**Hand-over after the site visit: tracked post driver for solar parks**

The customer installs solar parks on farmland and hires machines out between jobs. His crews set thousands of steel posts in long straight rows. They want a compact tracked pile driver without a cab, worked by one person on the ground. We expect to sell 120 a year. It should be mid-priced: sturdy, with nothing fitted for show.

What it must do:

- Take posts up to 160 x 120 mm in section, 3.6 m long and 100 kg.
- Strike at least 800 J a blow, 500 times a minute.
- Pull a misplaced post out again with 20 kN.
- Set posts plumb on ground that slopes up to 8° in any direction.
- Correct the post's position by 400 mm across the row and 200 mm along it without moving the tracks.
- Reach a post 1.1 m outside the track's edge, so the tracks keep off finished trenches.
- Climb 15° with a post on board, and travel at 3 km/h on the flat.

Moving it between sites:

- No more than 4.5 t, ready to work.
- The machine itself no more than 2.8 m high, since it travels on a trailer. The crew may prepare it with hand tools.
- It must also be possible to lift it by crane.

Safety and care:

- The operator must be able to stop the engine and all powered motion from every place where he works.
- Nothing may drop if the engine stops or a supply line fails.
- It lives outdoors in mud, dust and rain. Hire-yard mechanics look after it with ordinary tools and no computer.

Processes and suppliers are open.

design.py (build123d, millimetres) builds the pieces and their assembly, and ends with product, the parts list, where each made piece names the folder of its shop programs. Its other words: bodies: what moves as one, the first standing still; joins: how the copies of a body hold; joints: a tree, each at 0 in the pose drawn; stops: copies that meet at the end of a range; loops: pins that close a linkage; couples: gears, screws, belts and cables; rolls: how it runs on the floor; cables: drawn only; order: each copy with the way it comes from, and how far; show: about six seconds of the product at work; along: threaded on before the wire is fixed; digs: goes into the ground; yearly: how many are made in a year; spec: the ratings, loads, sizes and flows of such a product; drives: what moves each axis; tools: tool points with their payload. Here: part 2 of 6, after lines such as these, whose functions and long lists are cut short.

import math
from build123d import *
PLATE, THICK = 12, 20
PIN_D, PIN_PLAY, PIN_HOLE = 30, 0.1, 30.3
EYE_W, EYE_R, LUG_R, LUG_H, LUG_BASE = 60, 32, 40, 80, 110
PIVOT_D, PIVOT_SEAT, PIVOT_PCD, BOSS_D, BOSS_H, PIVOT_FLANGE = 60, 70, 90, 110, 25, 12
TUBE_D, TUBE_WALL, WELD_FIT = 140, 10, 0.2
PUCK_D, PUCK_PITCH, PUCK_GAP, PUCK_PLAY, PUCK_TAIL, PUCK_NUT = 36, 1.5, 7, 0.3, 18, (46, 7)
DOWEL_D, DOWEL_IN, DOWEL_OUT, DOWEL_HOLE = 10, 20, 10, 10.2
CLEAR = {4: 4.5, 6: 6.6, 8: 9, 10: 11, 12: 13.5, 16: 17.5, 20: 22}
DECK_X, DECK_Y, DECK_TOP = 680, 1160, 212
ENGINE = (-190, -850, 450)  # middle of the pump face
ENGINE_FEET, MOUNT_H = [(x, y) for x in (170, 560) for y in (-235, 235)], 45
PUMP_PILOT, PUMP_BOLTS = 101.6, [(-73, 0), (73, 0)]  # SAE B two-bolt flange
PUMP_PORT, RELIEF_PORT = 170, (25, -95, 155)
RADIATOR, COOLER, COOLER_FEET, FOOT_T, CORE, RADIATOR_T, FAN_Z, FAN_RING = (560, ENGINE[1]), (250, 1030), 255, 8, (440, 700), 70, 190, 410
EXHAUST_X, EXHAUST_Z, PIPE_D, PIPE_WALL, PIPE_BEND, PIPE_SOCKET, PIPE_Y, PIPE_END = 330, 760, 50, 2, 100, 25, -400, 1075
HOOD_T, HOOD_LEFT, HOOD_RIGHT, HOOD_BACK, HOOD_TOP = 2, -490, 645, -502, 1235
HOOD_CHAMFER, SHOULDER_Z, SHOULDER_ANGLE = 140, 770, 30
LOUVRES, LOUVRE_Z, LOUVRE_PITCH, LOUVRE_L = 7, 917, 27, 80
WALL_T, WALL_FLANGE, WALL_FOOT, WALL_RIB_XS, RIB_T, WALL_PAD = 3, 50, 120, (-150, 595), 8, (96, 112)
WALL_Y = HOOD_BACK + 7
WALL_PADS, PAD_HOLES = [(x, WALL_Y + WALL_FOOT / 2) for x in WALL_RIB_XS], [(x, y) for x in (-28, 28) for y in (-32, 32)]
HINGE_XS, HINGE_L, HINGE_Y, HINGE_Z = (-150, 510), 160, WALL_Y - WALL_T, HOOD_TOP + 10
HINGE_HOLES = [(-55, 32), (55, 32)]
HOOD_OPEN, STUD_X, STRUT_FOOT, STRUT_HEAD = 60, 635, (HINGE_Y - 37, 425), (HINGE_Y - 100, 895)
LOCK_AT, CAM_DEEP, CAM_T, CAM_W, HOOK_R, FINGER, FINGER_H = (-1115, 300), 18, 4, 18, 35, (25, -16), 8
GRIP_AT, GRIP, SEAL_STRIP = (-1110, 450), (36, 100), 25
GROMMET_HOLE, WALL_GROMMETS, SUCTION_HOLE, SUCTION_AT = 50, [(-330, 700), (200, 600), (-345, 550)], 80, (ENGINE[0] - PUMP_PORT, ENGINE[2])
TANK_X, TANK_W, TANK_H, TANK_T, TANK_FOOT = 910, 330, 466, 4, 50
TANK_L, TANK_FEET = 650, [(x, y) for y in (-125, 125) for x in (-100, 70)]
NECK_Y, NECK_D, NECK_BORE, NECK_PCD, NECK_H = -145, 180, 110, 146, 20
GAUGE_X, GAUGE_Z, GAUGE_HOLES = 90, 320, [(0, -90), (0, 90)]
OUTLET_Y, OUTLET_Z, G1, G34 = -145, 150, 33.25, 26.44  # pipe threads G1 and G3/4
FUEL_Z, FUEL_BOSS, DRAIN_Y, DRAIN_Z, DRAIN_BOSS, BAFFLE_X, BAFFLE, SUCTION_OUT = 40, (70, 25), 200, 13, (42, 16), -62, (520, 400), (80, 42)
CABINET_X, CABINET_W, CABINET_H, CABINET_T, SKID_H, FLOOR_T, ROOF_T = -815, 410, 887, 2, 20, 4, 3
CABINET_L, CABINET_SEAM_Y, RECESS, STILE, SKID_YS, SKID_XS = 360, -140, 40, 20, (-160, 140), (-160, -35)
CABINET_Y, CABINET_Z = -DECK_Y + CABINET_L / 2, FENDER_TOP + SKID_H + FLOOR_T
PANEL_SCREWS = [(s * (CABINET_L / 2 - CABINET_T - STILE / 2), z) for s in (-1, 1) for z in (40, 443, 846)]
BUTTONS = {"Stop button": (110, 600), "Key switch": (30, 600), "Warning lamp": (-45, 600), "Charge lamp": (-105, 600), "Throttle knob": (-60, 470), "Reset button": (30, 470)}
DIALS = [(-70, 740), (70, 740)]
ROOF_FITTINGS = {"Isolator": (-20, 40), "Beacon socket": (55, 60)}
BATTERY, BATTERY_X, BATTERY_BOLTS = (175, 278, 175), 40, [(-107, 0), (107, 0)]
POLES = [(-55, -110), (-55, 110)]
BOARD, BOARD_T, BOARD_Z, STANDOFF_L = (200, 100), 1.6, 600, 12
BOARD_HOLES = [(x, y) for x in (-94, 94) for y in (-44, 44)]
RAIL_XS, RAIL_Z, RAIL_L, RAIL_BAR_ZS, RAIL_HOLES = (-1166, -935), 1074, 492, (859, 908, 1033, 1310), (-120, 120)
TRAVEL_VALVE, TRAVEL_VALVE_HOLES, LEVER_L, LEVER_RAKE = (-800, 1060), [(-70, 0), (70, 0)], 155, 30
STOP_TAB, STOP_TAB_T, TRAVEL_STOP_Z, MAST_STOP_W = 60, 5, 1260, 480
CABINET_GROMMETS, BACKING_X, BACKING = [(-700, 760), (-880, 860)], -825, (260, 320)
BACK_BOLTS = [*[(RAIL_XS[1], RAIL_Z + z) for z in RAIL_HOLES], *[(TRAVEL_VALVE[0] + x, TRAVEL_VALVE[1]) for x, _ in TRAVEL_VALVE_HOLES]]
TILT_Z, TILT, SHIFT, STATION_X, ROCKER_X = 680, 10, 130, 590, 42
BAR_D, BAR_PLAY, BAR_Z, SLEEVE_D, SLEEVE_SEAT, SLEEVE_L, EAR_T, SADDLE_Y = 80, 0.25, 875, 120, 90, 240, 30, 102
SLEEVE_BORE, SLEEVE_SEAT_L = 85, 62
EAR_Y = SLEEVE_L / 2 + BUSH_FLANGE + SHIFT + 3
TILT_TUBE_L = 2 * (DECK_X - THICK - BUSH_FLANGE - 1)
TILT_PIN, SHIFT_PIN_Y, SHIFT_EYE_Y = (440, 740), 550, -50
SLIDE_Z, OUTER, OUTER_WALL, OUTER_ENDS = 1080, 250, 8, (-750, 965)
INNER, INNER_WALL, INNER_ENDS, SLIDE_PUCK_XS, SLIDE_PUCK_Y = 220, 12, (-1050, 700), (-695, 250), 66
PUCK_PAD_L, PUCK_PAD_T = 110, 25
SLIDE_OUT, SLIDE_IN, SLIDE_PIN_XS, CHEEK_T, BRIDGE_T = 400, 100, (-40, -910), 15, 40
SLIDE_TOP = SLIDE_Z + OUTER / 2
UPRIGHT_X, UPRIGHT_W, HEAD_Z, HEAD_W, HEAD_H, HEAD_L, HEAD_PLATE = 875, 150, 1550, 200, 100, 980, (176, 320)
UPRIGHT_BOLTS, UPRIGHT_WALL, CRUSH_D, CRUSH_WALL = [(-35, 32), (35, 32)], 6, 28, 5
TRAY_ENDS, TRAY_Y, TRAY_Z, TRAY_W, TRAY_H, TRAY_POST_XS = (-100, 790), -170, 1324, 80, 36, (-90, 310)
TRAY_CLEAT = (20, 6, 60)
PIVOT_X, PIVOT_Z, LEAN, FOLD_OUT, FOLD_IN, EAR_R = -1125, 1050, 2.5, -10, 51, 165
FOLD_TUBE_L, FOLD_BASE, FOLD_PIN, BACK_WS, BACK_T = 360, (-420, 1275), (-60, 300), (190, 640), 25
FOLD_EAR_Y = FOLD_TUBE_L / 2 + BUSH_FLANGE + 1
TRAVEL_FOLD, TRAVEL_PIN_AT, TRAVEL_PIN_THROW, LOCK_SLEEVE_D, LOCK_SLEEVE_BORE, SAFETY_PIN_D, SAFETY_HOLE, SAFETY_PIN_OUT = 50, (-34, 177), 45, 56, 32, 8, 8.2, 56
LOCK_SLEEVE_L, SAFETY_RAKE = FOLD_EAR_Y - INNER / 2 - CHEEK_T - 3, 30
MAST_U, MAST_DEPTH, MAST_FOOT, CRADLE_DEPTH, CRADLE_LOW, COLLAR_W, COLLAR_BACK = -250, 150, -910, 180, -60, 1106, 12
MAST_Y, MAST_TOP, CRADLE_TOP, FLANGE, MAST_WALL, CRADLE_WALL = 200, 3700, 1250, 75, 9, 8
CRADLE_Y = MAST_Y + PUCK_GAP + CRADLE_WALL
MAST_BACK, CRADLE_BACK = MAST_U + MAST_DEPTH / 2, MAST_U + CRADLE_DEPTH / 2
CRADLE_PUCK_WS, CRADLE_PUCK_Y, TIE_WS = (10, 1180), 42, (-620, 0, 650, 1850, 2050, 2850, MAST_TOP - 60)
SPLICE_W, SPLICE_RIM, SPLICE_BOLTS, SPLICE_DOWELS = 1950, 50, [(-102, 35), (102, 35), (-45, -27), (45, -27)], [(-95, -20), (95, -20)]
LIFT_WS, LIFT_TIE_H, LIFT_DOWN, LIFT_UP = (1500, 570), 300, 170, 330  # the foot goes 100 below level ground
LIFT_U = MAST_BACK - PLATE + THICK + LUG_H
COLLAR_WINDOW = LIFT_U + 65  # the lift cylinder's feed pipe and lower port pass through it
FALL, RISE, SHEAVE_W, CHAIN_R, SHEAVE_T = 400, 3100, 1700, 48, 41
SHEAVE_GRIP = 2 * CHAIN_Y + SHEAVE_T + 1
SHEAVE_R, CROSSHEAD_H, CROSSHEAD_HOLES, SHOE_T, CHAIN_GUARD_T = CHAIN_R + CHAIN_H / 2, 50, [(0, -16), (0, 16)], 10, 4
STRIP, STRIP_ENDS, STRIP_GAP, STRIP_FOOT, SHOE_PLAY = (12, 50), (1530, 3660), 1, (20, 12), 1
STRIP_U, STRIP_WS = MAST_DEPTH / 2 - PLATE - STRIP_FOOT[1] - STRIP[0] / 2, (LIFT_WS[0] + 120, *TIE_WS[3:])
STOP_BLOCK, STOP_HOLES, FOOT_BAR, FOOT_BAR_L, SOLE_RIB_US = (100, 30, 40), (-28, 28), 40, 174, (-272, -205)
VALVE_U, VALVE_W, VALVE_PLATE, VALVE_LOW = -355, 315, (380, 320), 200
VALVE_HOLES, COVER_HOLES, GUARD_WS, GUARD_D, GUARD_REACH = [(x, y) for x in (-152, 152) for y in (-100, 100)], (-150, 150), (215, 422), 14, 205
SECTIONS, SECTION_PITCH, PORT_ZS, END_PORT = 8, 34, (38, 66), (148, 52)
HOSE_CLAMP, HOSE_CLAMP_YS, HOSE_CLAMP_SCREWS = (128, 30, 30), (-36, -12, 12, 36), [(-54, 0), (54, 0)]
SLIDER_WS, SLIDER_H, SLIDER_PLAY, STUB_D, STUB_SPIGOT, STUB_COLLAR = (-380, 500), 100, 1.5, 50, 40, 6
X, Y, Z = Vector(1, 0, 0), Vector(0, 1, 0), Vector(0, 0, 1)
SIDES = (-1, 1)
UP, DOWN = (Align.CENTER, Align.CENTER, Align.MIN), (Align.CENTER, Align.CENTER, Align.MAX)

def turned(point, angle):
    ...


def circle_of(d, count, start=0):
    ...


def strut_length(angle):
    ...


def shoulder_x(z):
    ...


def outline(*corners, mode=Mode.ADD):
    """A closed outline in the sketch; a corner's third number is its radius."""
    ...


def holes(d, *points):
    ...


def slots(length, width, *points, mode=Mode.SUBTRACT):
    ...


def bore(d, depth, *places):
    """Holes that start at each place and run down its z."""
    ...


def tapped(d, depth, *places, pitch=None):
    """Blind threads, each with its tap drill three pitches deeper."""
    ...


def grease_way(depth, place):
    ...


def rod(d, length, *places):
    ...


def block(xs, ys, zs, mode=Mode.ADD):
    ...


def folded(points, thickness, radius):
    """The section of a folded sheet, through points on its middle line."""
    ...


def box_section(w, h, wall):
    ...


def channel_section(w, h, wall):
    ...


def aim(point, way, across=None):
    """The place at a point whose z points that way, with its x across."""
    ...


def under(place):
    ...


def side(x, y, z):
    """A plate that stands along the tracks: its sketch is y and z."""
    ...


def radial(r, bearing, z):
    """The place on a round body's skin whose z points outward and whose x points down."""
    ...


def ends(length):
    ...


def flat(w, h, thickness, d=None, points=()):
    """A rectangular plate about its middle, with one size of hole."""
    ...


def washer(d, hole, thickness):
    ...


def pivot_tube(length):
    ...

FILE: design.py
def make_engine_mount():
    with BuildPart() as mount:
        with BuildSketch(Plane.XZ):
            outline((0, -PLATE), (6, -PLATE), (6, 0), (35, 0), (35, 4), (30, MOUNT_H / 2), (35, MOUNT_H - 4), (35, MOUNT_H), (0, MOUNT_H))
        revolve(axis=Axis.Z)
        tapped(12, 20, (0, 0, MOUNT_H))
    return mount.part


def make_pump():
    with BuildPart() as pump:
        with BuildSketch():
            outline((-92, -18, 14), (0, -72, 56), (92, -18, 14), (92, 18, 14), (0, 72, 56), (-92, 18, 14))
            holes(CLEAR[12], *PUMP_BOLTS)
        extrude(amount=14)
        with BuildSketch(Plane.XY.offset(14)):
            RectangleRounded(104, 130, 28)
        extrude(amount=200)
        rod(PUMP_PILOT, 9, (0, 0, -9))
        rod(22.2, 41, (0, 0, -41))  # 13-tooth spline
        rod(64, 124, aim((-62, 0, PUMP_PORT), X))  # pressure and suction port
        block((-25, 25), (-120, -65), (120, 190))  # relief and unloading valve
    return pump.part


def heat_exchanger(depth):
    """A finned core between two header tanks on a foot; x runs through it."""
    width, height = CORE
    with BuildPart() as unit:
        block((-depth / 2, depth / 2), (-COOLER_FEET - 20, COOLER_FEET + 20), (0, FOOT_T))
        block((-depth / 2, depth / 2), (-width / 2, width / 2), (FOOT_T, height))
        with BuildSketch(Plane.YZ.offset(-depth / 2)):
            with Locations((0, height / 2)):
                with GridLocations(30, 1, 13, 1):
                    Rectangle(14, height - 140)
        extrude(amount=depth, mode=Mode.SUBTRACT)
        rod(45, 25, *[(0, s * 120, height) for s in SIDES])
        bore(CLEAR[10], FOOT_T, *[(0, s * COOLER_FEET, FOOT_T) for s in SIDES])
    return unit.part


def make_radiator():
    """The engine's fan runs in its shroud, and draws cool air in from the hood's side."""
    x, y, ring = -RADIATOR_T / 2, CORE[0] / 2, aim((-RADIATOR_T / 2 - 14, 0, ENGINE[2] + FAN_Z - DECK_TOP), -X)
    with BuildPart() as radiator:
        add(heat_exchanger(RADIATOR_T))
        block((x - 16, x), (-y, y), (70, CORE[1] - 50))
        block((x - 14, x), (2 - y, y - 2), (72, CORE[1] - 52), Mode.SUBTRACT)
        rod(FAN_RING + 6, 22, ring)
        bore(FAN_RING, 22, under(ring))
    return radiator.part


def make_oil_cooler():
    with BuildPart() as cooler:
        add(heat_exchanger(90))
        with BuildSketch(Plane.YZ.offset(45)):  # fan cowl with its spokes
            with Locations((0, CORE[1] / 2)):
                Circle(200)
                Circle(188, mode=Mode.SUBTRACT)
                with PolarLocations(0, 4, 22, 180):
                    Rectangle(390, 12)
        extrude(amount=50)
        rod(90, 110, aim((45, 0, CORE[1] / 2), X))  # fan motor
    return cooler.part


# Hood

def make_hood_skin():
    """Front, chamfer and top in one sheet; its left edge follows the shoulder."""
    t, chin = HOOD_T / 2, HOOD_TOP - HOOD_CHAMFER
    knee, brow = (-DECK_Y + t, chin), (-DECK_Y + HOOD_CHAMFER, HOOD_TOP - t)
    section = folded([(knee[0], DECK_TOP), knee, brow, (HOOD_BACK, brow[1])], HOOD_T, 3)
    slope = math.dist(knee, brow)
    with BuildPart() as skin:
        with BuildSketch(Plane.YZ.offset(HOOD_LEFT)):
            add(section)
        extrude(amount=HOOD_RIGHT - HOOD_LEFT)
        with BuildSketch(Plane.XZ):
            outline((HOOD_LEFT, SHOULDER_Z), (shoulder_x(chin - 4), chin - 4), (shoulder_x(chin - 4), HOOD_TOP + 5), (HOOD_LEFT, HOOD_TOP + 5))
            slots(LOUVRE_L, 10, *[(shoulder_x(z) + 18 + LOUVRE_L / 2, z) for z in range(LOUVRE_Z, LOUVRE_Z + LOUVRES * LOUVRE_PITCH, LOUVRE_PITCH)], mode=Mode.ADD)
        extrude(amount=DECK_Y + 5, mode=Mode.SUBTRACT)
        with BuildSketch(Plane(origin=(0, *knee), x_dir=X, z_dir=(0, -1, 1))):
            outline((HOOD_LEFT, 4), (shoulder_x(chin - 4), 4), (shoulder_x(HOOD_TOP - 4), slope - 4), (HOOD_LEFT, slope - 4))
        extrude(amount=HOOD_T, both=True, mode=Mode.SUBTRACT)
        with BuildSketch(Plane(origin=(0, *knee), x_dir=X, z_dir=(0, -1, 1))):
            outline((HOOD_LEFT, slope - 4), (shoulder_x(HOOD_TOP - 4), slope - 4), (shoulder_x(HOOD_TOP - 4), DECK_Y), (HOOD_LEFT, DECK_Y))
        extrude(amount=DECK_Y, both=True, mode=Mode.SUBTRACT)
        bore(CLEAR[6], HOOD_T, *[(middle + x, HINGE_Y - y, HOOD_TOP) for middle in HINGE_XS for x, y in HINGE_HOLES])
    return skin.part


def make_hood_shoulder():
    """The left side: upright below, leaning in above, with a window to the air filter."""
    t, inside, top = HOOD_T / 2, -DECK_Y + HOOD_T, HOOD_TOP - HOOD_T - 1
    section = folded([(HOOD_LEFT + t, DECK_TOP), (HOOD_LEFT + t, SHOULDER_Z), (shoulder_x(top) + t, top)], HOOD_T, 3)
    cos = math.cos(math.radians(SHOULDER_ANGLE))
    chin, brow = (HOOD_TOP - HOOD_CHAMFER - SHOULDER_Z - 2) / cos, (top - SHOULDER_Z) / cos
    with BuildPart() as sheet:
        with BuildSketch(Plane.XZ.offset(-HOOD_BACK)):
            add(section)
        extrude(amount=HOOD_BACK - inside)
        with BuildSketch(Plane(origin=(HOOD_LEFT + t, inside, SHOULDER_Z), x_dir=Y, z_dir=(cos, 0, -math.sin(math.radians(SHOULDER_ANGLE))))):
            outline((0, chin), (HOOD_CHAMFER, brow), (0, brow + 10))
            outline((25, 130, 8), (110, 130, 8), (290, brow - 50, 12), (130, brow - 50, 12), (25, chin - 20, 12))
        extrude(amount=HOOD_T, both=True, mode=Mode.SUBTRACT)
        with BuildSketch(Plane.YZ.offset(HOOD_LEFT)):  # way for the pump's hose and the warm air, and holes for grip and lock
            with Locations((ENGINE[1] + 30, DECK_TOP)):
                RectangleRounded(480, 340, 40)
            with Locations(GRIP_AT):
                RectangleRounded(*GRIP, 4)
            with Locations(LOCK_AT):
                Circle(22.5 / 2)
        extrude(amount=HOOD_T, mode=Mode.SUBTRACT)
    return sheet.part


def make_hood_side():
    nose, top = -DECK_Y + HOOD_T, HOOD_TOP - HOOD_T
    with BuildPart() as sheet:
        with BuildSketch():
            outline((nose, DECK_TOP), (HOOD_BACK, DECK_TOP), (HOOD_BACK, top), (nose + HOOD_CHAMFER, top), (nose, top - HOOD_CHAMFER))
            slots(122, 30, *[(RADIATOR[1] + y, z) for y in (-132, 0, 132) for z in range(278, 860, 38)])  # three quarters of the core's face
        extrude(amount=HOOD_T / 2, both=True)
    return sheet.part


def make_radiator_seal():  # keeps the warm air from circling back to the core
    with BuildPart() as frame:
        with BuildSketch():
            Rectangle(CORE[0], CORE[1] - FOOT_T)
            offset(amount=-SEAL_STRIP, mode=Mode.SUBTRACT)
        extrude(amount=HOOD_RIGHT - HOOD_T - RADIATOR[0] - RADIATOR_T / 2)
    return frame.part


def make_hood_grip():
    w, h = GRIP
    with BuildPart() as grip:
        with BuildSketch():
            RectangleRounded(w + 10, h + 10, 8)
        extrude(amount=2)
        with BuildSketch():
            RectangleRounded(w, h, 4)
        extrude(amount=-28)
        with BuildSketch(Plane.XZ):  # barbs
            outline((-w / 2 - 0.6, -HOOD_T), (-w / 2, -HOOD_T - 4), (w / 2, -HOOD_T - 4), (w / 2 + 0.6, -HOOD_T))
        extrude(amount=h / 4, both=True)
        with BuildSketch(Plane.XY.offset(2)):
            RectangleRounded(w - 4, h - 4, 2)
        extrude(amount=-28, mode=Mode.SUBTRACT)
    return grip.part


def make_firewall():
    t = WALL_T / 2
    section = folded([(WALL_Y + WALL_FOOT, DECK_TOP + t), (WALL_Y - t, DECK_TOP + t), (WALL_Y - t, HOOD_TOP - t), (WALL_Y + WALL_FLANGE, HOOD_TOP - t)], WALL_T, 3)
    with BuildPart() as wall:
        with BuildSketch(Plane.YZ.offset(HOOD_LEFT)):
            add(section)
        extrude(amount=HOOD_RIGHT - HOOD_LEFT)
        with BuildSketch(Plane.XZ):
            outline((HOOD_LEFT, SHOULDER_Z), (shoulder_x(HOOD_TOP - 25), HOOD_TOP - 25), (shoulder_x(HOOD_TOP - 25), HOOD_TOP), (HOOD_LEFT, HOOD_TOP))
            with Locations(*WALL_GROMMETS):
                Circle(GROMMET_HOLE / 2)
            with Locations(SUCTION_AT):
                Circle(SUCTION_HOLE / 2)
            with Locations((EXHAUST_X, EXHAUST_Z)):
                Circle(PIPE_D / 2 + 10)
        extrude(amount=-HOOD_BACK, mode=Mode.SUBTRACT)
        bore(CLEAR[10], WALL_T, *[(x + dx, y + dy, DECK_TOP + WALL_T) for x, y in WALL_PADS for dx, dy in PAD_HOLES])
        bore(CLEAR[6], WALL_T, *[(middle + x, HINGE_Y + y, HOOD_TOP) for middle in HINGE_XS for x, y in HINGE_HOLES])
    return wall.part


def make_firewall_pad():
    return flat(*WALL_PAD, PLATE, CLEAR[10], PAD_HOLES)


def make_firewall_rib():  # takes the open hood's 280 N m down to its pad
    low, top, heel, toe, edge = DECK_TOP + WALL_T + PLATE, HOOD_TOP - WALL_T, (WALL_FOOT - WALL_PAD[1]) / 2, (WALL_FOOT + WALL_PAD[1]) / 2, WALL_FLANGE - 6
    with BuildPart() as rib:
        with BuildSketch():
            outline((heel, low), (toe, low), (toe, low + 15), (edge, low + 400, 100), (edge, top), (6, top), (0, top - 6), (0, low + heel))
        extrude(amount=RIB_T / 2, both=True)
    return rib.part


def hinge_leaf(s):
    """The leaf on side s of the pin, which lies along x."""
    with BuildPart() as leaf:
        block((-HINGE_L / 2, HINGE_L / 2), sorted((s * 12, s * 46)), (-10, -3))
        for x0, x1 in [(-HINGE_L / 2, -40), (40, HINGE_L / 2)] if s > 0 else [(-39.7, 39.7)]:
            block((x0, x1), sorted((0, s * 12)), (-9, -3))
            rod(18, x1 - x0, aim((x0, 0, 0), X))
        if s > 0:
            rod(10, HINGE_L, aim((-HINGE_L / 2, 0, 0), X))
        else:
            bore(10.1, HINGE_L, aim((HINGE_L / 2, 0, 0), X))
        bore(6, 7, *[(x, s * y, -3) for x, y in HINGE_HOLES])
    return leaf.part


def make_hinge_base():
    return hinge_leaf(1)


def make_hinge_leaf():
    return hinge_leaf(-1)


def make_strut_bracket():
    return flat(2 * (WALL_Y - WALL_T - STRUT_FOOT[0]), 70, 6, 10.2, [(0, 0)])


def make_strut_pad():
    return flat(50, 200, HOOD_RIGHT - HOOD_T - STUD_X, 10.2, [(0, 0)])


def make_strut_stud():
    with BuildPart() as stud:
        with BuildSketch(Plane.XZ):
            outline((0, -5), (5, -5), (5, 0), (9, 0), (9, 8), (3.95, 8), (3.95, 19), (3, 19), (3, 19.8), (3.95, 19.8), (3.95, 22), (3.45, 22.5), (0, 22.5))
        revolve(axis=Axis.Z)
    return stud.part


def make_strut_tube():
    stroke = strut_length(HOOD_OPEN) - strut_length(0)
    with BuildPart() as tube:
        rod(20, 10, aim((0, -5, 0), Y))
        rod(9, 20, (0, 0, 5))
        rod(22, stroke + 70, (0, 0, 20))
        bore(18, stroke + 20, (0, 0, stroke + 60))
        bore(10.1, 30, (0, 0, stroke + 90))
        bore(8.1, 10, aim((0, 5, 0), Y))
    return tube.part


def make_strut_rod():
    reach = strut_length(0) - 45
    with BuildPart() as ram:
        rod(20, 10, aim((0, -5, 0), Y))
        rod(10, reach - 6, (0, 0, -reach))
        rod(17.9, 15, (0, 0, -reach))
        bore(8.1, 10, aim((0, 5, 0), Y))
    return ram.part


def make_lock_body():
    with BuildPart() as body:
        with BuildSketch(Plane.XZ):
            outline((5.05, -CAM_DEEP), (11, -CAM_DEEP), (11, -HOOD_T - 4), (15, -HOOD_T - 4), (15, -HOOD_T), (11, -HOOD_T), (11, 8), (8.1, 8), (8.1, 0), (5.05, 0))
        revolve(axis=Axis.Z)
    return body.part


def make_lock_cam():  # its hook is round about the lock's axis, so a pull on the hood doesn't turn it
    with BuildPart() as cam:
        with BuildSketch(Plane.XY.offset(-CAM_DEEP - 0.1)):
            Circle(HOOK_R + 10)
            holes(2 * HOOK_R, (0, 0))
            outline((0, 0), (2 * HOOK_R, 0), turned((2 * HOOK_R, 0), 50), mode=Mode.INTERSECT)
            slots(HOOK_R + CAM_W, CAM_W, (HOOK_R / 2, 0), mode=Mode.ADD)
        extrude(amount=-CAM_T)
        rod(10, CAM_DEEP + 1, (0, 0, -CAM_DEEP - 0.5))
        rod(16, 2, (0, 0, 0.1))
        block((-4, 4), (-4, 4), (2, 8))  # square for the key
    return cam.part


def make_lock_catch():  # about the finger that the hook takes
    h, foot = FINGER_H / 2, DECK_TOP - LOCK_AT[1] - FINGER[1]
    with BuildPart() as catch:
        with BuildSketch():
            outline((7, foot), (65, foot), (30, h, 6), (-10, h), (-10, -h), (7, -h, 2))
        extrude(amount=3, both=True)
    return catch.part


def grommet(hole):
    r = hole / 2
    with BuildPart() as ring:
        with BuildSketch(Plane.XZ):
            outline((r - 5, -4.5), (r + 1, -4.5), (r + 3, -1.5), (r, -1.5), (r, 1.5), (r + 3, 1.5), (r + 1, 4.5), (r - 5, 4.5))
        revolve(axis=Axis.Z)
    return ring.part


# Tanks: the oil tank at the hood end, the fuel tank behind it

def make_tank_back():
    x, y = (TANK_W - TANK_T) / 2, (TANK_L - TANK_T) / 2
    section = folded([(TANK_T - TANK_W / 2, y), (x, y), (x, TANK_T - TANK_L / 2)], TANK_T, 5)
    with BuildPart() as shell:
        with BuildSketch():
            add(section)
        extrude(amount=TANK_H)
        with BuildSketch(Plane.YZ.offset(x)):  # notch to the drain
            with Locations((DRAIN_Y, 0)):
                SlotCenterToCenter(2 * DRAIN_Z, 22, rotation=90)
        extrude(amount=TANK_T, both=True, mode=Mode.SUBTRACT)
    return shell.part


def tank_front(outlet_d, outlet_z):
    x, y = (TANK_W - TANK_T) / 2, (TANK_L - TANK_T) / 2
    section = folded([(TANK_W / 2, -y), (-x, -y), (-x, TANK_L / 2)], TANK_T, 5)
    with BuildPart() as shell:
        with BuildSketch():
            add(section)
        extrude(amount=TANK_H)
        bore(CLEAR[10], TANK_T, *[aim((GAUGE_X, -TANK_L / 2, GAUGE_Z + z), -Y) for _, z in GAUGE_HOLES])
        bore(outlet_d, TANK_T, aim((-TANK_W / 2, OUTLET_Y, outlet_z), -X))
    return shell.part


def make_tank_front():
    return tank_front(NECK_BORE, OUTLET_Z)


def make_fuel_tank_front():
    return tank_front(36, FUEL_Z)


def make_tank_baffle():  # sends the return oil round the tank's far end before it reaches the suction
    return flat(*BAFFLE, TANK_T)


def make_tank_floor():
    return flat(TANK_W, TANK_L, TANK_T)


def make_tank_lid():
    return flat(TANK_W, TANK_L, TANK_T, NECK_BORE, [(0, NECK_Y)])


def make_tank_foot():
    with BuildPart() as foot:
        Box(TANK_FOOT, TANK_FOOT, TANK_W - 60)
        tapped(10, 22, *[aim((0, -TANK_FOOT / 2, x), -Y) for x, _ in TANK_FEET[:2]])
    return foot.part


def make_tank_neck():
    with BuildPart() as neck:
        with BuildSketch():
            Circle(NECK_D / 2)
            holes(NECK_BORE, (0, 0))
            holes(8, *circle_of(NECK_PCD, 3, 90))
        extrude(amount=NECK_H / 2, both=True)
    return neck.part


def pipe_boss(thread, d, h):
    with BuildPart() as boss:
        with BuildSketch(Plane.XZ):
            outline((thread / 2, 0), (d / 2, 0), (d / 2, h - 2), (d / 2 - 2, h), (thread / 2, h))
        revolve(axis=Axis.Z)
    return boss.part


def make_tank_boss():
    return pipe_boss(G1, *FUEL_BOSS)


def make_drain_boss():
    return pipe_boss(G34, *DRAIN_BOSS)


def make_drain_plug():
    with BuildPart() as plug:
        rod(G34, 14, (0, 0, -14))
        rod(32, 4, (0, 0, 0))
        with BuildSketch(Plane.XY.offset(4)):
            RegularPolygon(6, 6, major_radius=False)
        extrude(amount=-8, mode=Mode.SUBTRACT)
    return plug.part


def make_gauge_pad():
    return flat(60, 230, PLATE, 10, GAUGE_HOLES)


def make_rub_strip():
    return flat(20, 5, TANK_W - 20)


def make_sight_gauge():
    with BuildPart() as gauge:
        with BuildSketch():
            SlotOverall(235, 84, rotation=90)
            holes(CLEAR[10], *GAUGE_HOLES)
        extrude(amount=18)
        with BuildSketch(Plane.XY.offset(18)):
            SlotOverall(130, 24, rotation=90)
        extrude(amount=-4, mode=Mode.SUBTRACT)
    return gauge.part


def make_gauge_bolt():
    """Hollow, so that the oil reaches the glass."""
    with BuildPart() as bolt:
        add(hex_bolt(10, 30))
        bore(4, 24, aim((0, 0, -30), -Z))
        bore(3, 10, aim((5, 0, -9), X))
    return bolt.part


def make_return_filter():
    with BuildPart() as head:
        with BuildSketch(Plane.XZ):
            outline((0, -260), (48, -260), (48, 0), (NECK_D / 2 - 4, 0), (NECK_D / 2 - 4, 10), (60, 10), (60, 55), (78, 68), (78, 88), (60, 96), (0, 96))
        revolve(axis=Axis.Z)
        rod(50, 85, aim((0, 0, 50), -X))
        rod(34, 150, aim((0, 0, 50), -X))
        with BuildSketch(Plane.YZ.offset(-85), Plane.YZ.offset(-118)):  # adapter and union nut
            with Locations((0, 50)):
                RegularPolygon(24, 6)
        extrude(amount=-18)
        rod(18, 16, *[(x, y, 88) for x, y in circle_of(130, 3, 30)])
        bore(22, 94, *[(x, y, 104) for x, y in circle_of(NECK_PCD, 3, 90)])
        bore(CLEAR[8], 10, *[(x, y, 10) for x, y in circle_of(NECK_PCD, 3, 90)])
    return head.part


def make_fuel_filler():
    with BuildPart() as filler:
        with BuildSketch(Plane.XZ):
            outline((0, -90), (40, -90), (40, 0), (NECK_D / 2 - 4, 0), (NECK_D / 2 - 4, 10), (36, 10), (36, 35), (46, 35), (46, 62, 8), (0, 62))
        revolve(axis=Axis.Z)
        bore(CLEAR[8], 10, *[(x, y, 10) for x, y in circle_of(NECK_PCD, 3, 90)])
    return filler.part


def make_tank_valve():
    with BuildPart() as valve:
        rod(G1, 18, (0, 0, -18))
        with BuildSketch():
            RegularPolygon(28, 6)
        extrude(amount=56)
        rod(38, 60, aim((0, 0, 34), X))
        block((-10, 10), (-110, -20), (44, 50))  # lever
    return valve.part


def make_suction_valve():
    with BuildPart() as valve:
        with BuildSketch(Plane.XZ):  # strainer, flange and body
            outline((0, -110), (48, -110), (48, 0), (NECK_D / 2 - 4, 0), (NECK_D / 2 - 4, 10), (42, 10), (42, 74, 12), (0, 74))
        revolve(axis=Axis.Z)
        rod(58, SUCTION_OUT[0], aim((0, 0, SUCTION_OUT[1]), X))
        block((-10, 10), (-140, -35), (44, 50))  # lever
        bore(CLEAR[8], 10, *[(x, y, 10) for x, y in circle_of(NECK_PCD, 3, 60)])
    return valve.part


# Cabinet, about the middle of its floor

def cabinet_section(s):
    """One side wall and its share of the back. The seam is welded and ground flush."""
    x, y = (CABINET_W - CABINET_T) / 2, s * (CABINET_L - CABINET_T) / 2
    return folded([(x, CABINET_SEAM_Y), (x, y), (-CABINET_W / 2, y)], CABINET_T, 3)


def make_cabinet_side():
    section = cabinet_section(-1)
    with BuildPart() as wall:
        with BuildSketch():
            add(section)
        extrude(amount=CABINET_H, dir=Z)
    return wall.part


def make_cabinet_shell():
    section = cabinet_section(1)

    def back(x, z):
        return aim((x - CABINET_X, CABINET_L / 2, z - CABINET_Z), Y)

    with BuildPart() as shell:
        with BuildSketch():
            add(section)
        extrude(amount=CABINET_H)
        bore(CLEAR[8], CABINET_T, *[back(*point) for point in BACK_BOLTS])
        bore(GROMMET_HOLE, CABINET_T, *[back(*point) for point in CABINET_GROMMETS])
        bore(7.1, CABINET_T, *[aim((CABINET_W / 2, y, BOARD_Z + z), X) for y, z in BOARD_HOLES])
    return shell.part


def make_backing_plate():  # takes hand rail and travel levers off the sheet
    return flat(*BACKING, PLATE, 8, [(x - BACKING_X, z - RAIL_Z) for x, z in BACK_BOLTS])


def make_cabinet_floor():
    return flat(CABINET_W, CABINET_L, FLOOR_T, CLEAR[8], [(BATTERY_X + x, y) for x, y in BATTERY_BOLTS])


def make_cabinet_roof():
    with BuildPart() as roof:
        with BuildSketch():
            RectangleRounded(CABINET_W + 8, CABINET_L + 8, 6)
            holes(22.5, *ROOF_FITTINGS.values())
        extrude(amount=ROOF_T / 2, both=True)
    return roof.part


def make_skid():
    with BuildPart() as skid:
        Box(40, SKID_H, CABINET_W)
        bore(10, SKID_H, *[aim((0, SKID_H / 2, x), Y) for x in SKID_XS])
    return skid.part


def make_stile():
    with BuildPart() as stile:
        Box(STILE, STILE, CABINET_H, align=UP)
        bore(6, STILE, *[aim((-STILE / 2, 0, z), -X) for _, z in PANEL_SCREWS[:3]])
    return stile.part


def make_panel():
    with BuildPart() as panel:
        with BuildSketch():
            with Locations((0, CABINET_H / 2)):
                RectangleRounded(CABINET_L - 2 * CABINET_T - 3, CABINET_H - 4, 4)
            holes(CLEAR[6], *PANEL_SCREWS)
            holes(22.5, *BUTTONS.values())
            holes(52.5, *DIALS)
            slots(200, 8, *[(0, z) for z in (90, 115, 140)])  # battery vents
        extrude(amount=CABINET_T / 2, both=True)
    return panel.part


def make_hose_bracket():
    return flat(100, 25, 6, 9, [(30, 0)])


def make_rail_upright():
    with BuildPart() as upright:
        Box(32, PLATE, RAIL_L)
        bore(CLEAR[8], PLATE, *[aim((0, PLATE / 2, z), Y) for z in RAIL_HOLES])
    return upright.part


def make_rail_bar():
    with BuildPart() as bar:
        Cylinder(6, RAIL_XS[1] - RAIL_XS[0] - 32)
    return bar.part


def make_battery():
    w, length, h = BATTERY
    with BuildPart() as battery:
        Box(w, length, h, align=UP)
        fillet(battery.edges().filter_by(Axis.Z), 8)
        rod(18, 18, *[(x, y, h) for x, y in POLES])
    return battery.part


FUSE_STUD = (0, 32, 52)


def make_battery_fuse():  # on the plus pole
    x, y, z = FUSE_STUD
    with BuildPart() as fuse:
        block((-15, 15), (-16, y + 14), (2, 16))
        block((x - 11, x + 11), (y - 11, y + 11), (16, 38))
        rod(8, z - 38, (x, y, 38))
        bore(18, 16, (0, 0, 16))
    return fuse.part


def make_battery_frame():
    with BuildPart() as frame:
        with BuildSketch():
            RectangleRounded(BATTERY[0] + 21, BATTERY[1] + 21, 12)
            RectangleRounded(BATTERY[0] + 1, BATTERY[1] + 1, 6, mode=Mode.SUBTRACT)
        extrude(amount=3, both=True)
    return frame.part


def make_battery_clamp():
    return flat(250, 30, 6, CLEAR[8], BATTERY_BOLTS)


def make_relay_board():
    with BuildPart() as board:
        with BuildSketch():
            Rectangle(*BOARD)
            holes(4.3, *BOARD_HOLES)
        extrude(amount=BOARD_T)
    return board.part


def panel_device(d, *head, tab_xs=(-5, 4)):
    """A device for a round panel hole: its head above z = 0, its threaded body and two tabs below."""
    with BuildPart() as device:
        with BuildSketch(Plane.XZ):
            outline((0, -45), (d / 2 - 2, -45), (d / 2 - 2, -16), (d / 2, -16), (d / 2, 0), *head, (0, head[-1][1]))
        revolve(axis=Axis.Z)
        for x in tab_xs:
            block((x, x + 1), (-3, 3), (-53, -45))
    return device.part


def make_stop_button():
    return panel_device(22, (15, 0), (15, 10), (9, 10), (9, 20), (20, 20), (20, 33, 8))


def make_stop_tab():  # carries a stop button at the lever bank and at the travel levers
    return flat(STOP_TAB, STOP_TAB, STOP_TAB_T, 22.5, [(0, 0)])


def make_reset_button():
    return panel_device(22, (15, 0), (15, 10), (11, 10), (11, 12))


def make_key_switch():
    with BuildPart() as switch:
        add(panel_device(22, (15, 0), (15, 6), (11, 10)))
        block((-11, 11), (-1.5, 1.5), (10, 32))
    return switch.part


def make_warning_lamp():
    return panel_device(22, (15, 0), (15, 5), (12, 5), (12, 14, 6))


def make_throttle_knob():
    return panel_device(22, (15, 0), (15, 12), (5, 12), (5, 22), (19, 22), (19, 36, 5), tab_xs=())


def make_dial():
    return panel_device(52, (30, 0), (30, 4), (27, 7), (25, 7), (25, 5))


def make_isolator():
    return panel_device(22, (16, 0), (16, 28, 3))


SUPPLY_FUSE_OUT = (28, 0, -76)


def make_supply_fuse():  # about the isolator, on whose outgoing terminal it is clamped
    x, _, z = SUPPLY_FUSE_OUT
    with BuildPart() as holder:
        block((1, x), (-7, 7), (-52, -46))
        block((x - 13, x + 13), (-9, 9), (z, -46))
        block((4, 5), (-3, 3), (-52, -46), Mode.SUBTRACT)
    return holder.part


def make_beacon_socket():
    return panel_device(22, (38, 0), (38, 12), (20, 16), (20, 22))


def make_panel_nut():
    return nut(22, 28, 6)


def make_dial_nut():
    return nut(52, 60, 8)


def make_travel_valve():
    with BuildPart() as valve:
        block((-85, 85), (-20, 20), (0, PLATE))
        block((-50, 50), (-70, 70), (0, 70))
        for x in (-22, 22):
            lever = aim((x, 70, 45), (0, *turned((1, 0), LEVER_RAKE)))  # raked off the wall: pushed its full 20 degrees, a knob is still 55 from it
            rod(10, LEVER_L, lever * Pos(0, 0, -5))
            with Locations(lever * Pos(0, 0, LEVER_L)):
                Sphere(16)
            rod(24, 14, (x, -30, 70), (x, 30, 70))
        bore(CLEAR[8], PLATE, *[(x, y, PLATE) for x, y in TRAVEL_VALVE_HOLES])
    return valve.part


# Tilt frame, about the tilt axis

def make_tilt_tube():
    return pivot_tube(TILT_TUBE_L)


def make_rocker():
    with BuildPart() as rocker:
        with BuildSketch():
            outline((-EAR_Y, 20), (0, -112, 100), (EAR_Y, 20), (EAR_Y, 110), (-EAR_Y, 110))
            holes(TUBE_D + WELD_FIT, (0, 0))
        extrude(amount=PLATE / 2, both=True)
    return rocker.part


def make_bar_ear():
    """About the guide bar. Ears and sleeves are welded on with stock in their bores, and bored in line afterwards, each weldment in one clamping."""
    with BuildPart() as ear:
        with BuildSketch():
            outline((-60, -185), (60, -185), (60, 65, 40), (-60, 65, 40))
            holes(BAR_D + BAR_PLAY, (0, 0))
        extrude(amount=EAR_T / 2, both=True)
    return ear.part


def make_tilt_arm():
    y, z = TILT_PIN[0], TILT_PIN[1] - TILT_Z
    far, high = SHIFT_PIN_Y, BAR_Z - TILT_Z
    with BuildPart() as arm:
        with BuildSketch():
            outline((-100, -130, 95), (y - 70, z - LUG_R), (y + 70, z - LUG_R, 40), (far + LUG_R, high - 60, 40), (far + LUG_R, high + LUG_R, 38), (far - LUG_R, high + LUG_R, 38), (far - LUG_R, 125, 20), (-100, 100, 95))
            holes(TUBE_D + WELD_FIT, (0, 0))
            holes(PIN_HOLE, (y, z), (far, high))
        extrude(amount=PLATE / 2, both=True)
    return arm.part


def make_guide_bar():
    with BuildPart() as bar:
        Cylinder(BAR_D / 2, 2 * (EAR_Y + EAR_T))
        tapped(16, 32, *ends(2 * (EAR_Y + EAR_T)))
    return bar.part


def make_bar_washer():
    return washer(100, CLEAR[16], 8)


# Outer slide with its upright and hose tray

SLEEVE_NIPPLE, SLEEVE_GREASE = radial(SLEEVE_D / 2, 180, 0), 19


def make_sleeve():
    h, seat = SLEEVE_L / 2, SLEEVE_SEAT / 2
    half = [(SLEEVE_BORE / 2, h - SLEEVE_SEAT_L), (seat, h - SLEEVE_SEAT_L), (seat, h - 1), (seat + 1, h), (SLEEVE_D / 2 - 1, h), (SLEEVE_D / 2, h - 1)]
    with BuildPart() as sleeve:
        with BuildSketch(Plane.XZ):
            outline(*half, *[(r, -z) for r, z in reversed(half)])
        revolve(axis=Axis.Z)
        grease_way(SLEEVE_GREASE, SLEEVE_NIPPLE)
    return sleeve.part


def make_saddle():  # its outer side, at -x, is cut back for the puck pad's weld and for a socket on the nuts
    top, pad = SLIDE_Z - OUTER / 2 - BAR_Z, STATION_X + SLIDE_PUCK_XS[0] + PUCK_PAD_L / 2 + 1
    with BuildPart() as saddle:
        with BuildSketch():
            outline((pad + 10, top), (pad, top - 10), (pad, top - PUCK_PAD_T), (-75, top - PUCK_PAD_T), (-75, -76, 70), (62, -76, 72), (105, top))
            holes(SLEEVE_D + WELD_FIT, (0, 0))
        extrude(amount=PLATE / 2, both=True)
    return saddle.part


# Tapped holes of the pucks, from inside the outer slide and a cradle channel; z points to the running face
BORE_HALF = OUTER / 2 - OUTER_WALL
SLIDE_SEATS = [aim((*at, x), (*way, 0)) for x in SLIDE_PUCK_XS for s in SIDES for k in SIDES for at, way in (((k * SLIDE_PUCK_Y, s * BORE_HALF), (0, -s)), ((s * BORE_HALF, k * SLIDE_PUCK_Y), (-s, 0)))]
CRADLE_SEATS = [aim((*at, w), way) for w in CRADLE_PUCK_WS for at, way in (((0, CRADLE_WALL), Y), *[((s * (CRADLE_DEPTH / 2 - CRADLE_WALL), CRADLE_PUCK_Y), X * -s) for s in SIDES])]
# The mast's overhang bears on the lower front and the upper rear pucks, with up to 17 kN each; pads lead that into the side walls
PUCK_PADS = [aim((0, s * (OUTER + PUCK_PAD_T) / 2, x), Y * s) for s, x in zip(SIDES, SLIDE_PUCK_XS)]
PAD_SEATS = [under(Pos(s * SLIDE_PUCK_Y, 0, -PUCK_PAD_T / 2)) for s in SIDES]
LOADED_SEATS = (0, 2, 12, 14)


def make_puck_pad():
    with BuildPart() as pad:
        Box(OUTER, PUCK_PAD_L, PUCK_PAD_T)
        bore(PUCK_D, PUCK_PAD_T, *PAD_SEATS)
    return pad.part


def make_outer_slide():
    with BuildPart() as slide:
        with BuildSketch(Plane.XY.offset(OUTER_ENDS[0])):
            box_section(OUTER, OUTER, OUTER_WALL)
        extrude(amount=OUTER_ENDS[1] - OUTER_ENDS[0])
        bore(PUCK_D, OUTER_WALL, *SLIDE_SEATS)
    return slide.part


def make_socket_cheek():
    with BuildPart() as cheek:
        with BuildSketch():
            outline((-85, -200), (105, -200), (105, -85), (88, -70), (88, 25), (58, 58), (-55, 58), (-85, 25))
            holes(CLEAR[16], *UPRIGHT_BOLTS)
        extrude(amount=PLATE / 2, both=True)
    return cheek.part


def make_upright():
    with BuildPart() as upright:
        with BuildSketch():
            box_section(UPRIGHT_W, OUTER, UPRIGHT_WALL)
        extrude(amount=HEAD_Z - HEAD_H / 2 - PLATE - SLIDE_TOP)
        bore(CLEAR[16], OUTER, *[aim((x, OUTER / 2, z), Y) for x, z in UPRIGHT_BOLTS])
    return upright.part


def make_crush_tube():  # keeps the upright's walls apart under its bolts
    with BuildPart() as tube:
        with BuildSketch():
            Circle(CRUSH_D / 2)
            holes(CRUSH_D - 2 * CRUSH_WALL, (0, 0))
        extrude(amount=(OUTER - WELD_FIT) / 2 - UPRIGHT_WALL, both=True)
    return tube.part


def make_rest_head():
    """Carries the lifting lugs; the folded mast stays clear of it."""
    with BuildPart() as head:
        with BuildSketch():
            box_section(HEAD_W, HEAD_H, 6)
        extrude(amount=HEAD_L / 2, both=True)
    return head.part


def make_head_plate():
    return flat(*HEAD_PLATE, PLATE)


def make_head_cap():
    with BuildPart() as cap:
        with BuildSketch():
            RectangleRounded(HEAD_W - 4, HEAD_H - 4, 10)
        extrude(amount=PLATE / 2, both=True)
    return cap.part

def make_hose_tray():
    x = TRAY_W / 2 - 1.5
    section = folded([(-x, TRAY_H), (-x, 1.5), (x, 1.5), (x, TRAY_H)], 3, 3)
    with BuildPart() as tray:
        with BuildSketch(Plane.YZ):
            add(section)
        extrude(amount=TRAY_ENDS[1] - TRAY_ENDS[0])
    return tray.part


def make_tray_cleat():
    """Keeps the hoses from slipping off the tray's mouth."""
    return flat(*TRAY_CLEAT)


def make_tray_post():
    """About the middle of the tray's underside."""
    wall, low = -OUTER / 2 - TRAY_Y, SLIDE_Z + 30 - TRAY_Z
    with BuildPart() as post:
        with BuildSketch():
            outline((wall, low), (wall, low + 80), (wall - 15, low + 100), (wall - 15, 0), (15 - TRAY_W / 2, 0), (15 - TRAY_W / 2, -8), (wall - 48, -45, 15), (wall - 40, low))
        extrude(amount=PLATE / 2, both=True)
    return post.part


# Inner slide

def make_inner_slide():
    with BuildPart() as slide:
        with BuildSketch(Plane.XY.offset(INNER_ENDS[0])):
            box_section(INNER, INNER, INNER_WALL)
        extrude(amount=INNER_ENDS[1] - INNER_ENDS[0])
    return slide.part


def make_slide_cheek():
    """About the fold pivot; its arm reaches back over the outer slide to the fold cylinder's foot."""
    x, z = FOLD_BASE[0] - PIVOT_X, FOLD_BASE[1] - PIVOT_Z
    edge, end = OUTER_ENDS[0] - SLIDE_IN - PIVOT_X - 5, x + LUG_H + BRIDGE_T
    with BuildPart() as cheek:
        with BuildSketch():
            outline((-105, -122, 100), (edge, -60), (edge, z - LUG_BASE / 2, 10), (end, z - LUG_BASE / 2), (end, z + LUG_BASE / 2), (edge - 60, z + LUG_BASE / 2, 60), (-105, 52, 100))
            holes(TUBE_D + WELD_FIT, (0, 0))
            holes(56, (x, z))  # way for the pin
        extrude(amount=CHEEK_T / 2, both=True)
    return cheek.part


def make_fold_tube():
    return pivot_tube(FOLD_TUBE_L)


def make_arm_bridge():
    return flat(BRIDGE_T, LUG_BASE, INNER)


# Cradle, about the fold pivot

SAFETY_WAY, TRAVEL_PIN_WAYS = radial(LOCK_SLEEVE_D / 2, 0, LOCK_SLEEVE_L / 2), [radial(PIN_D / 2, 0, -LOCK_SLEEVE_L / 2 - z) for z in (0, TRAVEL_PIN_THROW)]


def make_cradle_channel():
    with BuildPart() as channel:
        with BuildSketch(Plane.XY.offset(CRADLE_LOW)):
            channel_section(CRADLE_DEPTH, FLANGE, CRADLE_WALL)
        extrude(amount=CRADLE_TOP - CRADLE_LOW)
        bore(PUCK_D, CRADLE_WALL, *CRADLE_SEATS)
    return channel.part


def make_cradle_ear():
    with BuildPart() as ear:
        with BuildSketch():
            Circle(EAR_R)
            outline((CRADLE_BACK, CRADLE_LOW), turned((EAR_R, 0), 225), turned((EAR_R, 0), 54), (CRADLE_BACK + 30, 300), (CRADLE_BACK, 300))
            outline((CRADLE_BACK, -EAR_R), (CRADLE_BACK, EAR_R), (-2 * EAR_R, 0), mode=Mode.SUBTRACT)
            with Locations((CRADLE_BACK, CRADLE_PUCK_WS[0])):  # room for a puck and its nut
                RectangleRounded(56, 62, 10, mode=Mode.SUBTRACT)
            holes(BOSS_D + 1, (0, 0))
            holes(LOCK_SLEEVE_BORE + 2, TRAVEL_PIN_AT)
        extrude(amount=THICK / 2, both=True)
    return ear.part


def make_lock_sleeve():  # one on the cradle and one on the inner slide; they line up with the mast folded
    with BuildPart() as sleeve:
        add(washer(LOCK_SLEEVE_D, LOCK_SLEEVE_BORE, LOCK_SLEEVE_L))
        bore(SAFETY_HOLE, LOCK_SLEEVE_D, SAFETY_WAY)
    return sleeve.part


def make_travel_pin():  # takes the folded mast off its cylinder for the road; the safety pin keeps it in or out
    r, length = (PIN_D - PIN_PLAY) / 2, LOCK_SLEEVE_L + THICK + TRAVEL_PIN_THROW - 1
    with BuildPart() as pin:
        with BuildSketch(Plane.XZ):
            outline((0, -length), (r - 3, -length), (r, 3 - length), (r, 0), (LOCK_SLEEVE_D / 2 + 5, 0), (LOCK_SLEEVE_D / 2 + 5, 9), (LOCK_SLEEVE_D / 2 + 4, 10), (0, 10))
        revolve(axis=Axis.Z)
        bore(SAFETY_HOLE, PIN_D, *TRAVEL_PIN_WAYS)
    return pin.part


def make_safety_pin():  # its two balls spring out beyond the sleeve
    with BuildPart() as pin:
        rod(SAFETY_PIN_D, LOCK_SLEEVE_D + 12, under(Pos()))
        rod(14, 12, (0, 0, 0))
        rod(26, 14, (0, 0, 12))
        rod(9, 5, (0, 0, 26))
    return pin.part


def make_cradle_back():
    return flat(2 * FOLD_EAR_Y - 12, BACK_WS[1] - BACK_WS[0], BACK_T)


def make_fold_lug():
    (u, w), foot = FOLD_PIN, CRADLE_BACK + BACK_T
    with BuildPart() as lug:
        with BuildSketch():
            outline((foot, w - 100), (u + LUG_R, w - 32, 40), (u + LUG_R, w + 20, 40), (foot + 35, w + 90, 30), (foot + 35, w + 190, 30), (LIFT_U + LUG_R, LIFT_WS[1] - 25, 40), (LIFT_U + LUG_R, LIFT_WS[1] + 45, 40), (foot, LIFT_WS[1] + 45))
            holes(PIN_HOLE, FOLD_PIN, (LIFT_U, LIFT_WS[1]))
        extrude(amount=PLATE / 2, both=True)
    return lug.part


def make_collar():
    nose = MAST_U - CRADLE_DEPTH / 2
    half = [(COLLAR_WINDOW, 62, 20), (CRADLE_BACK, 62), (CRADLE_BACK, CRADLE_Y), (nose, CRADLE_Y), (nose, CRADLE_Y + 30, 12), (-20, CRADLE_Y + 30), (COLLAR_BACK, 120, 40)]
    with BuildPart() as collar:
        with BuildSketch():
            outline(*half, *[(u, -y, *r) for u, y, *r in reversed(half)])
        extrude(amount=PLATE / 2, both=True)
        tapped(6, 14, *[side(COLLAR_BACK, y, 0) for y, _ in HOSE_CLAMP_SCREWS])
    return collar.part


def make_hose_clamp():  # holds the hoist's and the lift's hoses under their loops
    length, width, height = HOSE_CLAMP
    with BuildPart() as clamp:
        Box(length, width, height, align=UP)
        bore(16, width, *[aim((y, width / 2, height / 2), Y) for y in HOSE_CLAMP_YS])
        bore(CLEAR[6], height, *[(*point, height) for point in HOSE_CLAMP_SCREWS])
    return clamp.part


def make_chain_hanger():
    """About its peg."""
    with BuildPart() as hanger:
        with BuildSketch():
            outline((-85, 45, 20), (-85, -115), (-55, -130), (-55, -330, 10), (-25, -330, 10), (5, -200), (28, -40), (28, 45, 20))
            holes(20.4, (0, 0))
        extrude(amount=PLATE / 2, both=True)
    return hanger.part


def make_chain_peg():
    with BuildPart() as peg:
        with BuildSketch(Plane.XZ):
            outline((0, 0), (9, 0), (10, 1), (10, 50), (20, 50), (20, 54), (19, 55), (0, 55))
        revolve(axis=Axis.Z)
    return peg.part


def make_pulling_chain():
    """A loop of 8 mm round-link chain that hangs on the peg at the origin."""
    radius, drop, count = 24, 525, 50
    half = drop + math.pi * radius
    with BuildPart() as link:
        with BuildSketch():
            SlotOverall(41, 28)
            slots(23, 12, (0, 0))
        extrude(amount=4, both=True)
    places = []
    for k in range(count):
        lap, run = divmod(k * 2 * half / count + math.pi * radius / 2, half)
        angle = math.degrees(min(run / radius, math.pi))
        x, y = turned((radius, 0), angle)
        places.append(Pos(0, -drop / 2) * Rot(0, 0, 180 * lap) * Pos(x, drop / 2 + y - max(run - math.pi * radius, 0)) * Rot(0, 0, angle + 90) * Rot(90 * (k % 2), 0, 0))
    with BuildPart() as chain:
        with Locations(*places):
            add(link.part)
    return chain.part


def make_valve_plate():
    """About the middle of the valve bank."""
    w, h = VALVE_PLATE
    with BuildPart() as plate:
        with BuildSketch():
            with Locations((0, VALVE_LOW + h / 2 - VALVE_W)):
                RectangleRounded(w, h, 8)
            holes(10, *VALVE_HOLES)
        extrude(amount=PLATE / 2, both=True)
        tapped(6, 16, *[aim((x, VALVE_LOW + h - VALVE_W, 0), Y) for x in COVER_HOLES])
    return plate.part


def make_valve_cover():
    """About the top edge of the valve plate; the sloping lip carries the levers' symbols."""
    section = folded([(PLATE / 2, 1.5), (-124, 1.5), (-124, -68), (-164, -108)], 3, 3)
    with BuildPart() as cover:
        with BuildSketch(Plane.YZ):
            add(section)
        extrude(amount=VALVE_PLATE[0] / 2 - 22, both=True)
        with BuildSketch():
            with Locations((0, -58)):  # way for the hoses
                RectangleRounded(324, 62, 10)
        extrude(amount=3, mode=Mode.SUBTRACT)
        bore(CLEAR[6], 3, *[(x, 0, 3) for x in COVER_HOLES])
    return cover.part


GUARD_X, GUARD_R = VALVE_PLATE[0] / 2 - 12, 2 * GUARD_D
SECTION_XS = [SECTION_PITCH * (k - (SECTIONS - 1) / 2) for k in range(SECTIONS)]
NEUTRAL_SWITCH, NEUTRAL_L = aim((SECTION_XS[0], -62, 30), -Y), 25  # on the hammer's spool


def make_guard_hoop():
    with BuildPart() as hoop:
        with BuildLine():
            FilletPolyline((-GUARD_X, 0), (-GUARD_X, -GUARD_REACH), (GUARD_X, -GUARD_REACH), (GUARD_X, 0), radius=GUARD_R)
        with BuildSketch(Plane.XZ):
            with Locations((-GUARD_X, 0)):
                Circle(GUARD_D / 2)
        sweep()
    return hoop.part


def make_guard_bar():
    with BuildPart() as bar:
        Cylinder(GUARD_D / 2, GUARD_WS[1] - GUARD_WS[0] - GUARD_D)
    return bar.part


def make_valve_bank():
    """Eight sections between inlet and outlet covers; z stands off the plate."""
    with BuildPart() as bank:
        block((-140, 140), (-55, 55), (0, 76))
        for s in SIDES:
            block(sorted((s * 136, s * 168)), (-113, 113), (0, 14))
            block(sorted((s * 136, s * 168)), (-60, 60), (0, 85))
        rod(28, 20, *[aim((s * END_PORT[0], 60, END_PORT[1]), Y) for s in SIDES])
        for x in SECTION_XS:
            block((x - 15, x + 15), (-62, 62), (4, 84))
            block((x - 11, x + 11), (-40, 5), (84, 112))
            rod(24, 18, *[aim((x, 62, z), Y) for z in PORT_ZS])
            rod(9, 70, aim((x, -20, 108), (0, -1, 4)))
            with Locations((x, -38, 180)):
                Sphere(12)
        rod(50, 26, (141, 30, 83))  # pressure gauge
        rod(24, NEUTRAL_L, NEUTRAL_SWITCH)
        bore(CLEAR[10], 14, *[(x, y, 14) for x, y in VALVE_HOLES])
    return bank.part


# Mast

STOP_WS = (SLIDER_WS[0] - FALL - (SLIDER_H + STOP_BLOCK[2]) / 2, SLIDER_WS[1] + RISE + (SLIDER_H + STOP_BLOCK[2]) / 2)


def rail_length(low, high):
    with BuildPart() as rail:
        with BuildSketch(Plane.XY.offset(low)):
            channel_section(MAST_DEPTH, FLANGE, MAST_WALL)
        extrude(amount=high - low)
    return rail.part


def make_mast_rail():
    with BuildPart() as rail:
        add(rail_length(MAST_FOOT, SPLICE_W))
        bore(CLEAR[20], MAST_WALL, aim((0, 0, SHEAVE_W), -Y))  # way for the grease gun to the sheave pin
    return rail.part


def make_top_rail():  # for the road the mast's top is unbolted with the hammer down; folded, the machine is then under 2.5 m high
    with BuildPart() as rail:
        add(rail_length(SPLICE_W, MAST_TOP))
        bore(CLEAR[12], MAST_WALL, *[aim((u, 0, STOP_WS[1]), -Y) for u in STOP_HOLES])
    return rail.part


def make_splice_flange():  # lies round the outside of a rail; the dowels' holes are reamed with the two rails clamped in line
    u, reach, gap = MAST_DEPTH / 2, FLANGE - 10, 1.5
    half = [(u + SPLICE_RIM, -SPLICE_RIM, 30), (u + SPLICE_RIM, reach, 15), (u + gap, reach), (u + gap, 0)]
    with BuildPart() as flange:
        with BuildSketch():
            outline(*half, *[(-x, *rest) for x, *rest in reversed(half)])
            holes(CLEAR[16], *SPLICE_BOLTS)
            holes(DOWEL_D, *SPLICE_DOWELS)
        extrude(amount=THICK / 2, both=True)
    return flange.part


def strip_length(low, high):
    with BuildPart() as strip:
        with BuildSketch(Plane.XY.offset(low)):
            Rectangle(*STRIP)
        extrude(amount=high - low)
        bore(10, STRIP[0], *[aim((STRIP[0] / 2, 0, w), X) for w in STRIP_WS if low < w < high])
    return strip.part


def make_guide_strip():  # ends at the splice
    return strip_length(STRIP_ENDS[0], SPLICE_W - STRIP_GAP / 2)


def make_top_strip():  # comes off with the mast's top; the shoe is set over the joint while the strips' bolts are tightened
    return strip_length(SPLICE_W + STRIP_GAP / 2, STRIP_ENDS[1])


def make_strip_foot():
    return flat(STRIP_FOOT[0], 40, STRIP_FOOT[1], CLEAR[10], [(0, 0)])


def make_guide_shoe():  # hooks round the guide strip, and keeps the crosshead from swaying or turning
    back, y = MAST_DEPTH / 2 - PLATE - 2, EYE_W / 2 + 3
    half = [(-EYE_R, y), (EYE_R - 2, y), (EYE_R + 3, y + 9), (back, y + 9, 4)]
    with BuildPart() as shoe:
        with BuildSketch():
            outline(*half, *[(u, -y, *radius) for u, y, *radius in reversed(half)])
            with Locations((STRIP_U, 0)):
                Rectangle(STRIP[0] + SHOE_PLAY, STRIP[1] + SHOE_PLAY, mode=Mode.SUBTRACT)
                Rectangle(back, STRIP_FOOT[0] + 4, align=(Align.MIN, Align.CENTER), mode=Mode.SUBTRACT)
            holes(CLEAR[10], *CROSSHEAD_HOLES)
        extrude(amount=SHOE_T / 2, both=True)
    return shoe.part


def make_chain_guard():  # close over the sheaves' flanges, so that a slack chain can't leave them
    t, y = CHAIN_GUARD_T / 2, SHEAVE_GRIP / 2 + 2 + CHAIN_GUARD_T / 2
    section = folded([(-y, -33), (-y, t), (y, t), (y, -33)], CHAIN_GUARD_T, 5)
    with BuildPart() as guard:
        with BuildSketch(Plane.YZ):
            add(section)
        extrude(amount=SHEAVE_R, both=True)
        with BuildSketch():
            with Locations((SHEAVE_R, 0)):
                RectangleRounded(2 * (SHEAVE_R - STRIP_U) + STRIP[0] + 8, STRIP[1] + 8, 4)
        extrude(amount=CHAIN_GUARD_T, mode=Mode.SUBTRACT)
        bore(CLEAR[10], CHAIN_GUARD_T, *[(x, y, CHAIN_GUARD_T) for x, y in CROSSHEAD_HOLES])
    return guard.part


def make_mast_tie():
    return flat(2 * (MAST_Y - FLANGE), 120, PLATE, CLEAR[10], [(0, 0)])
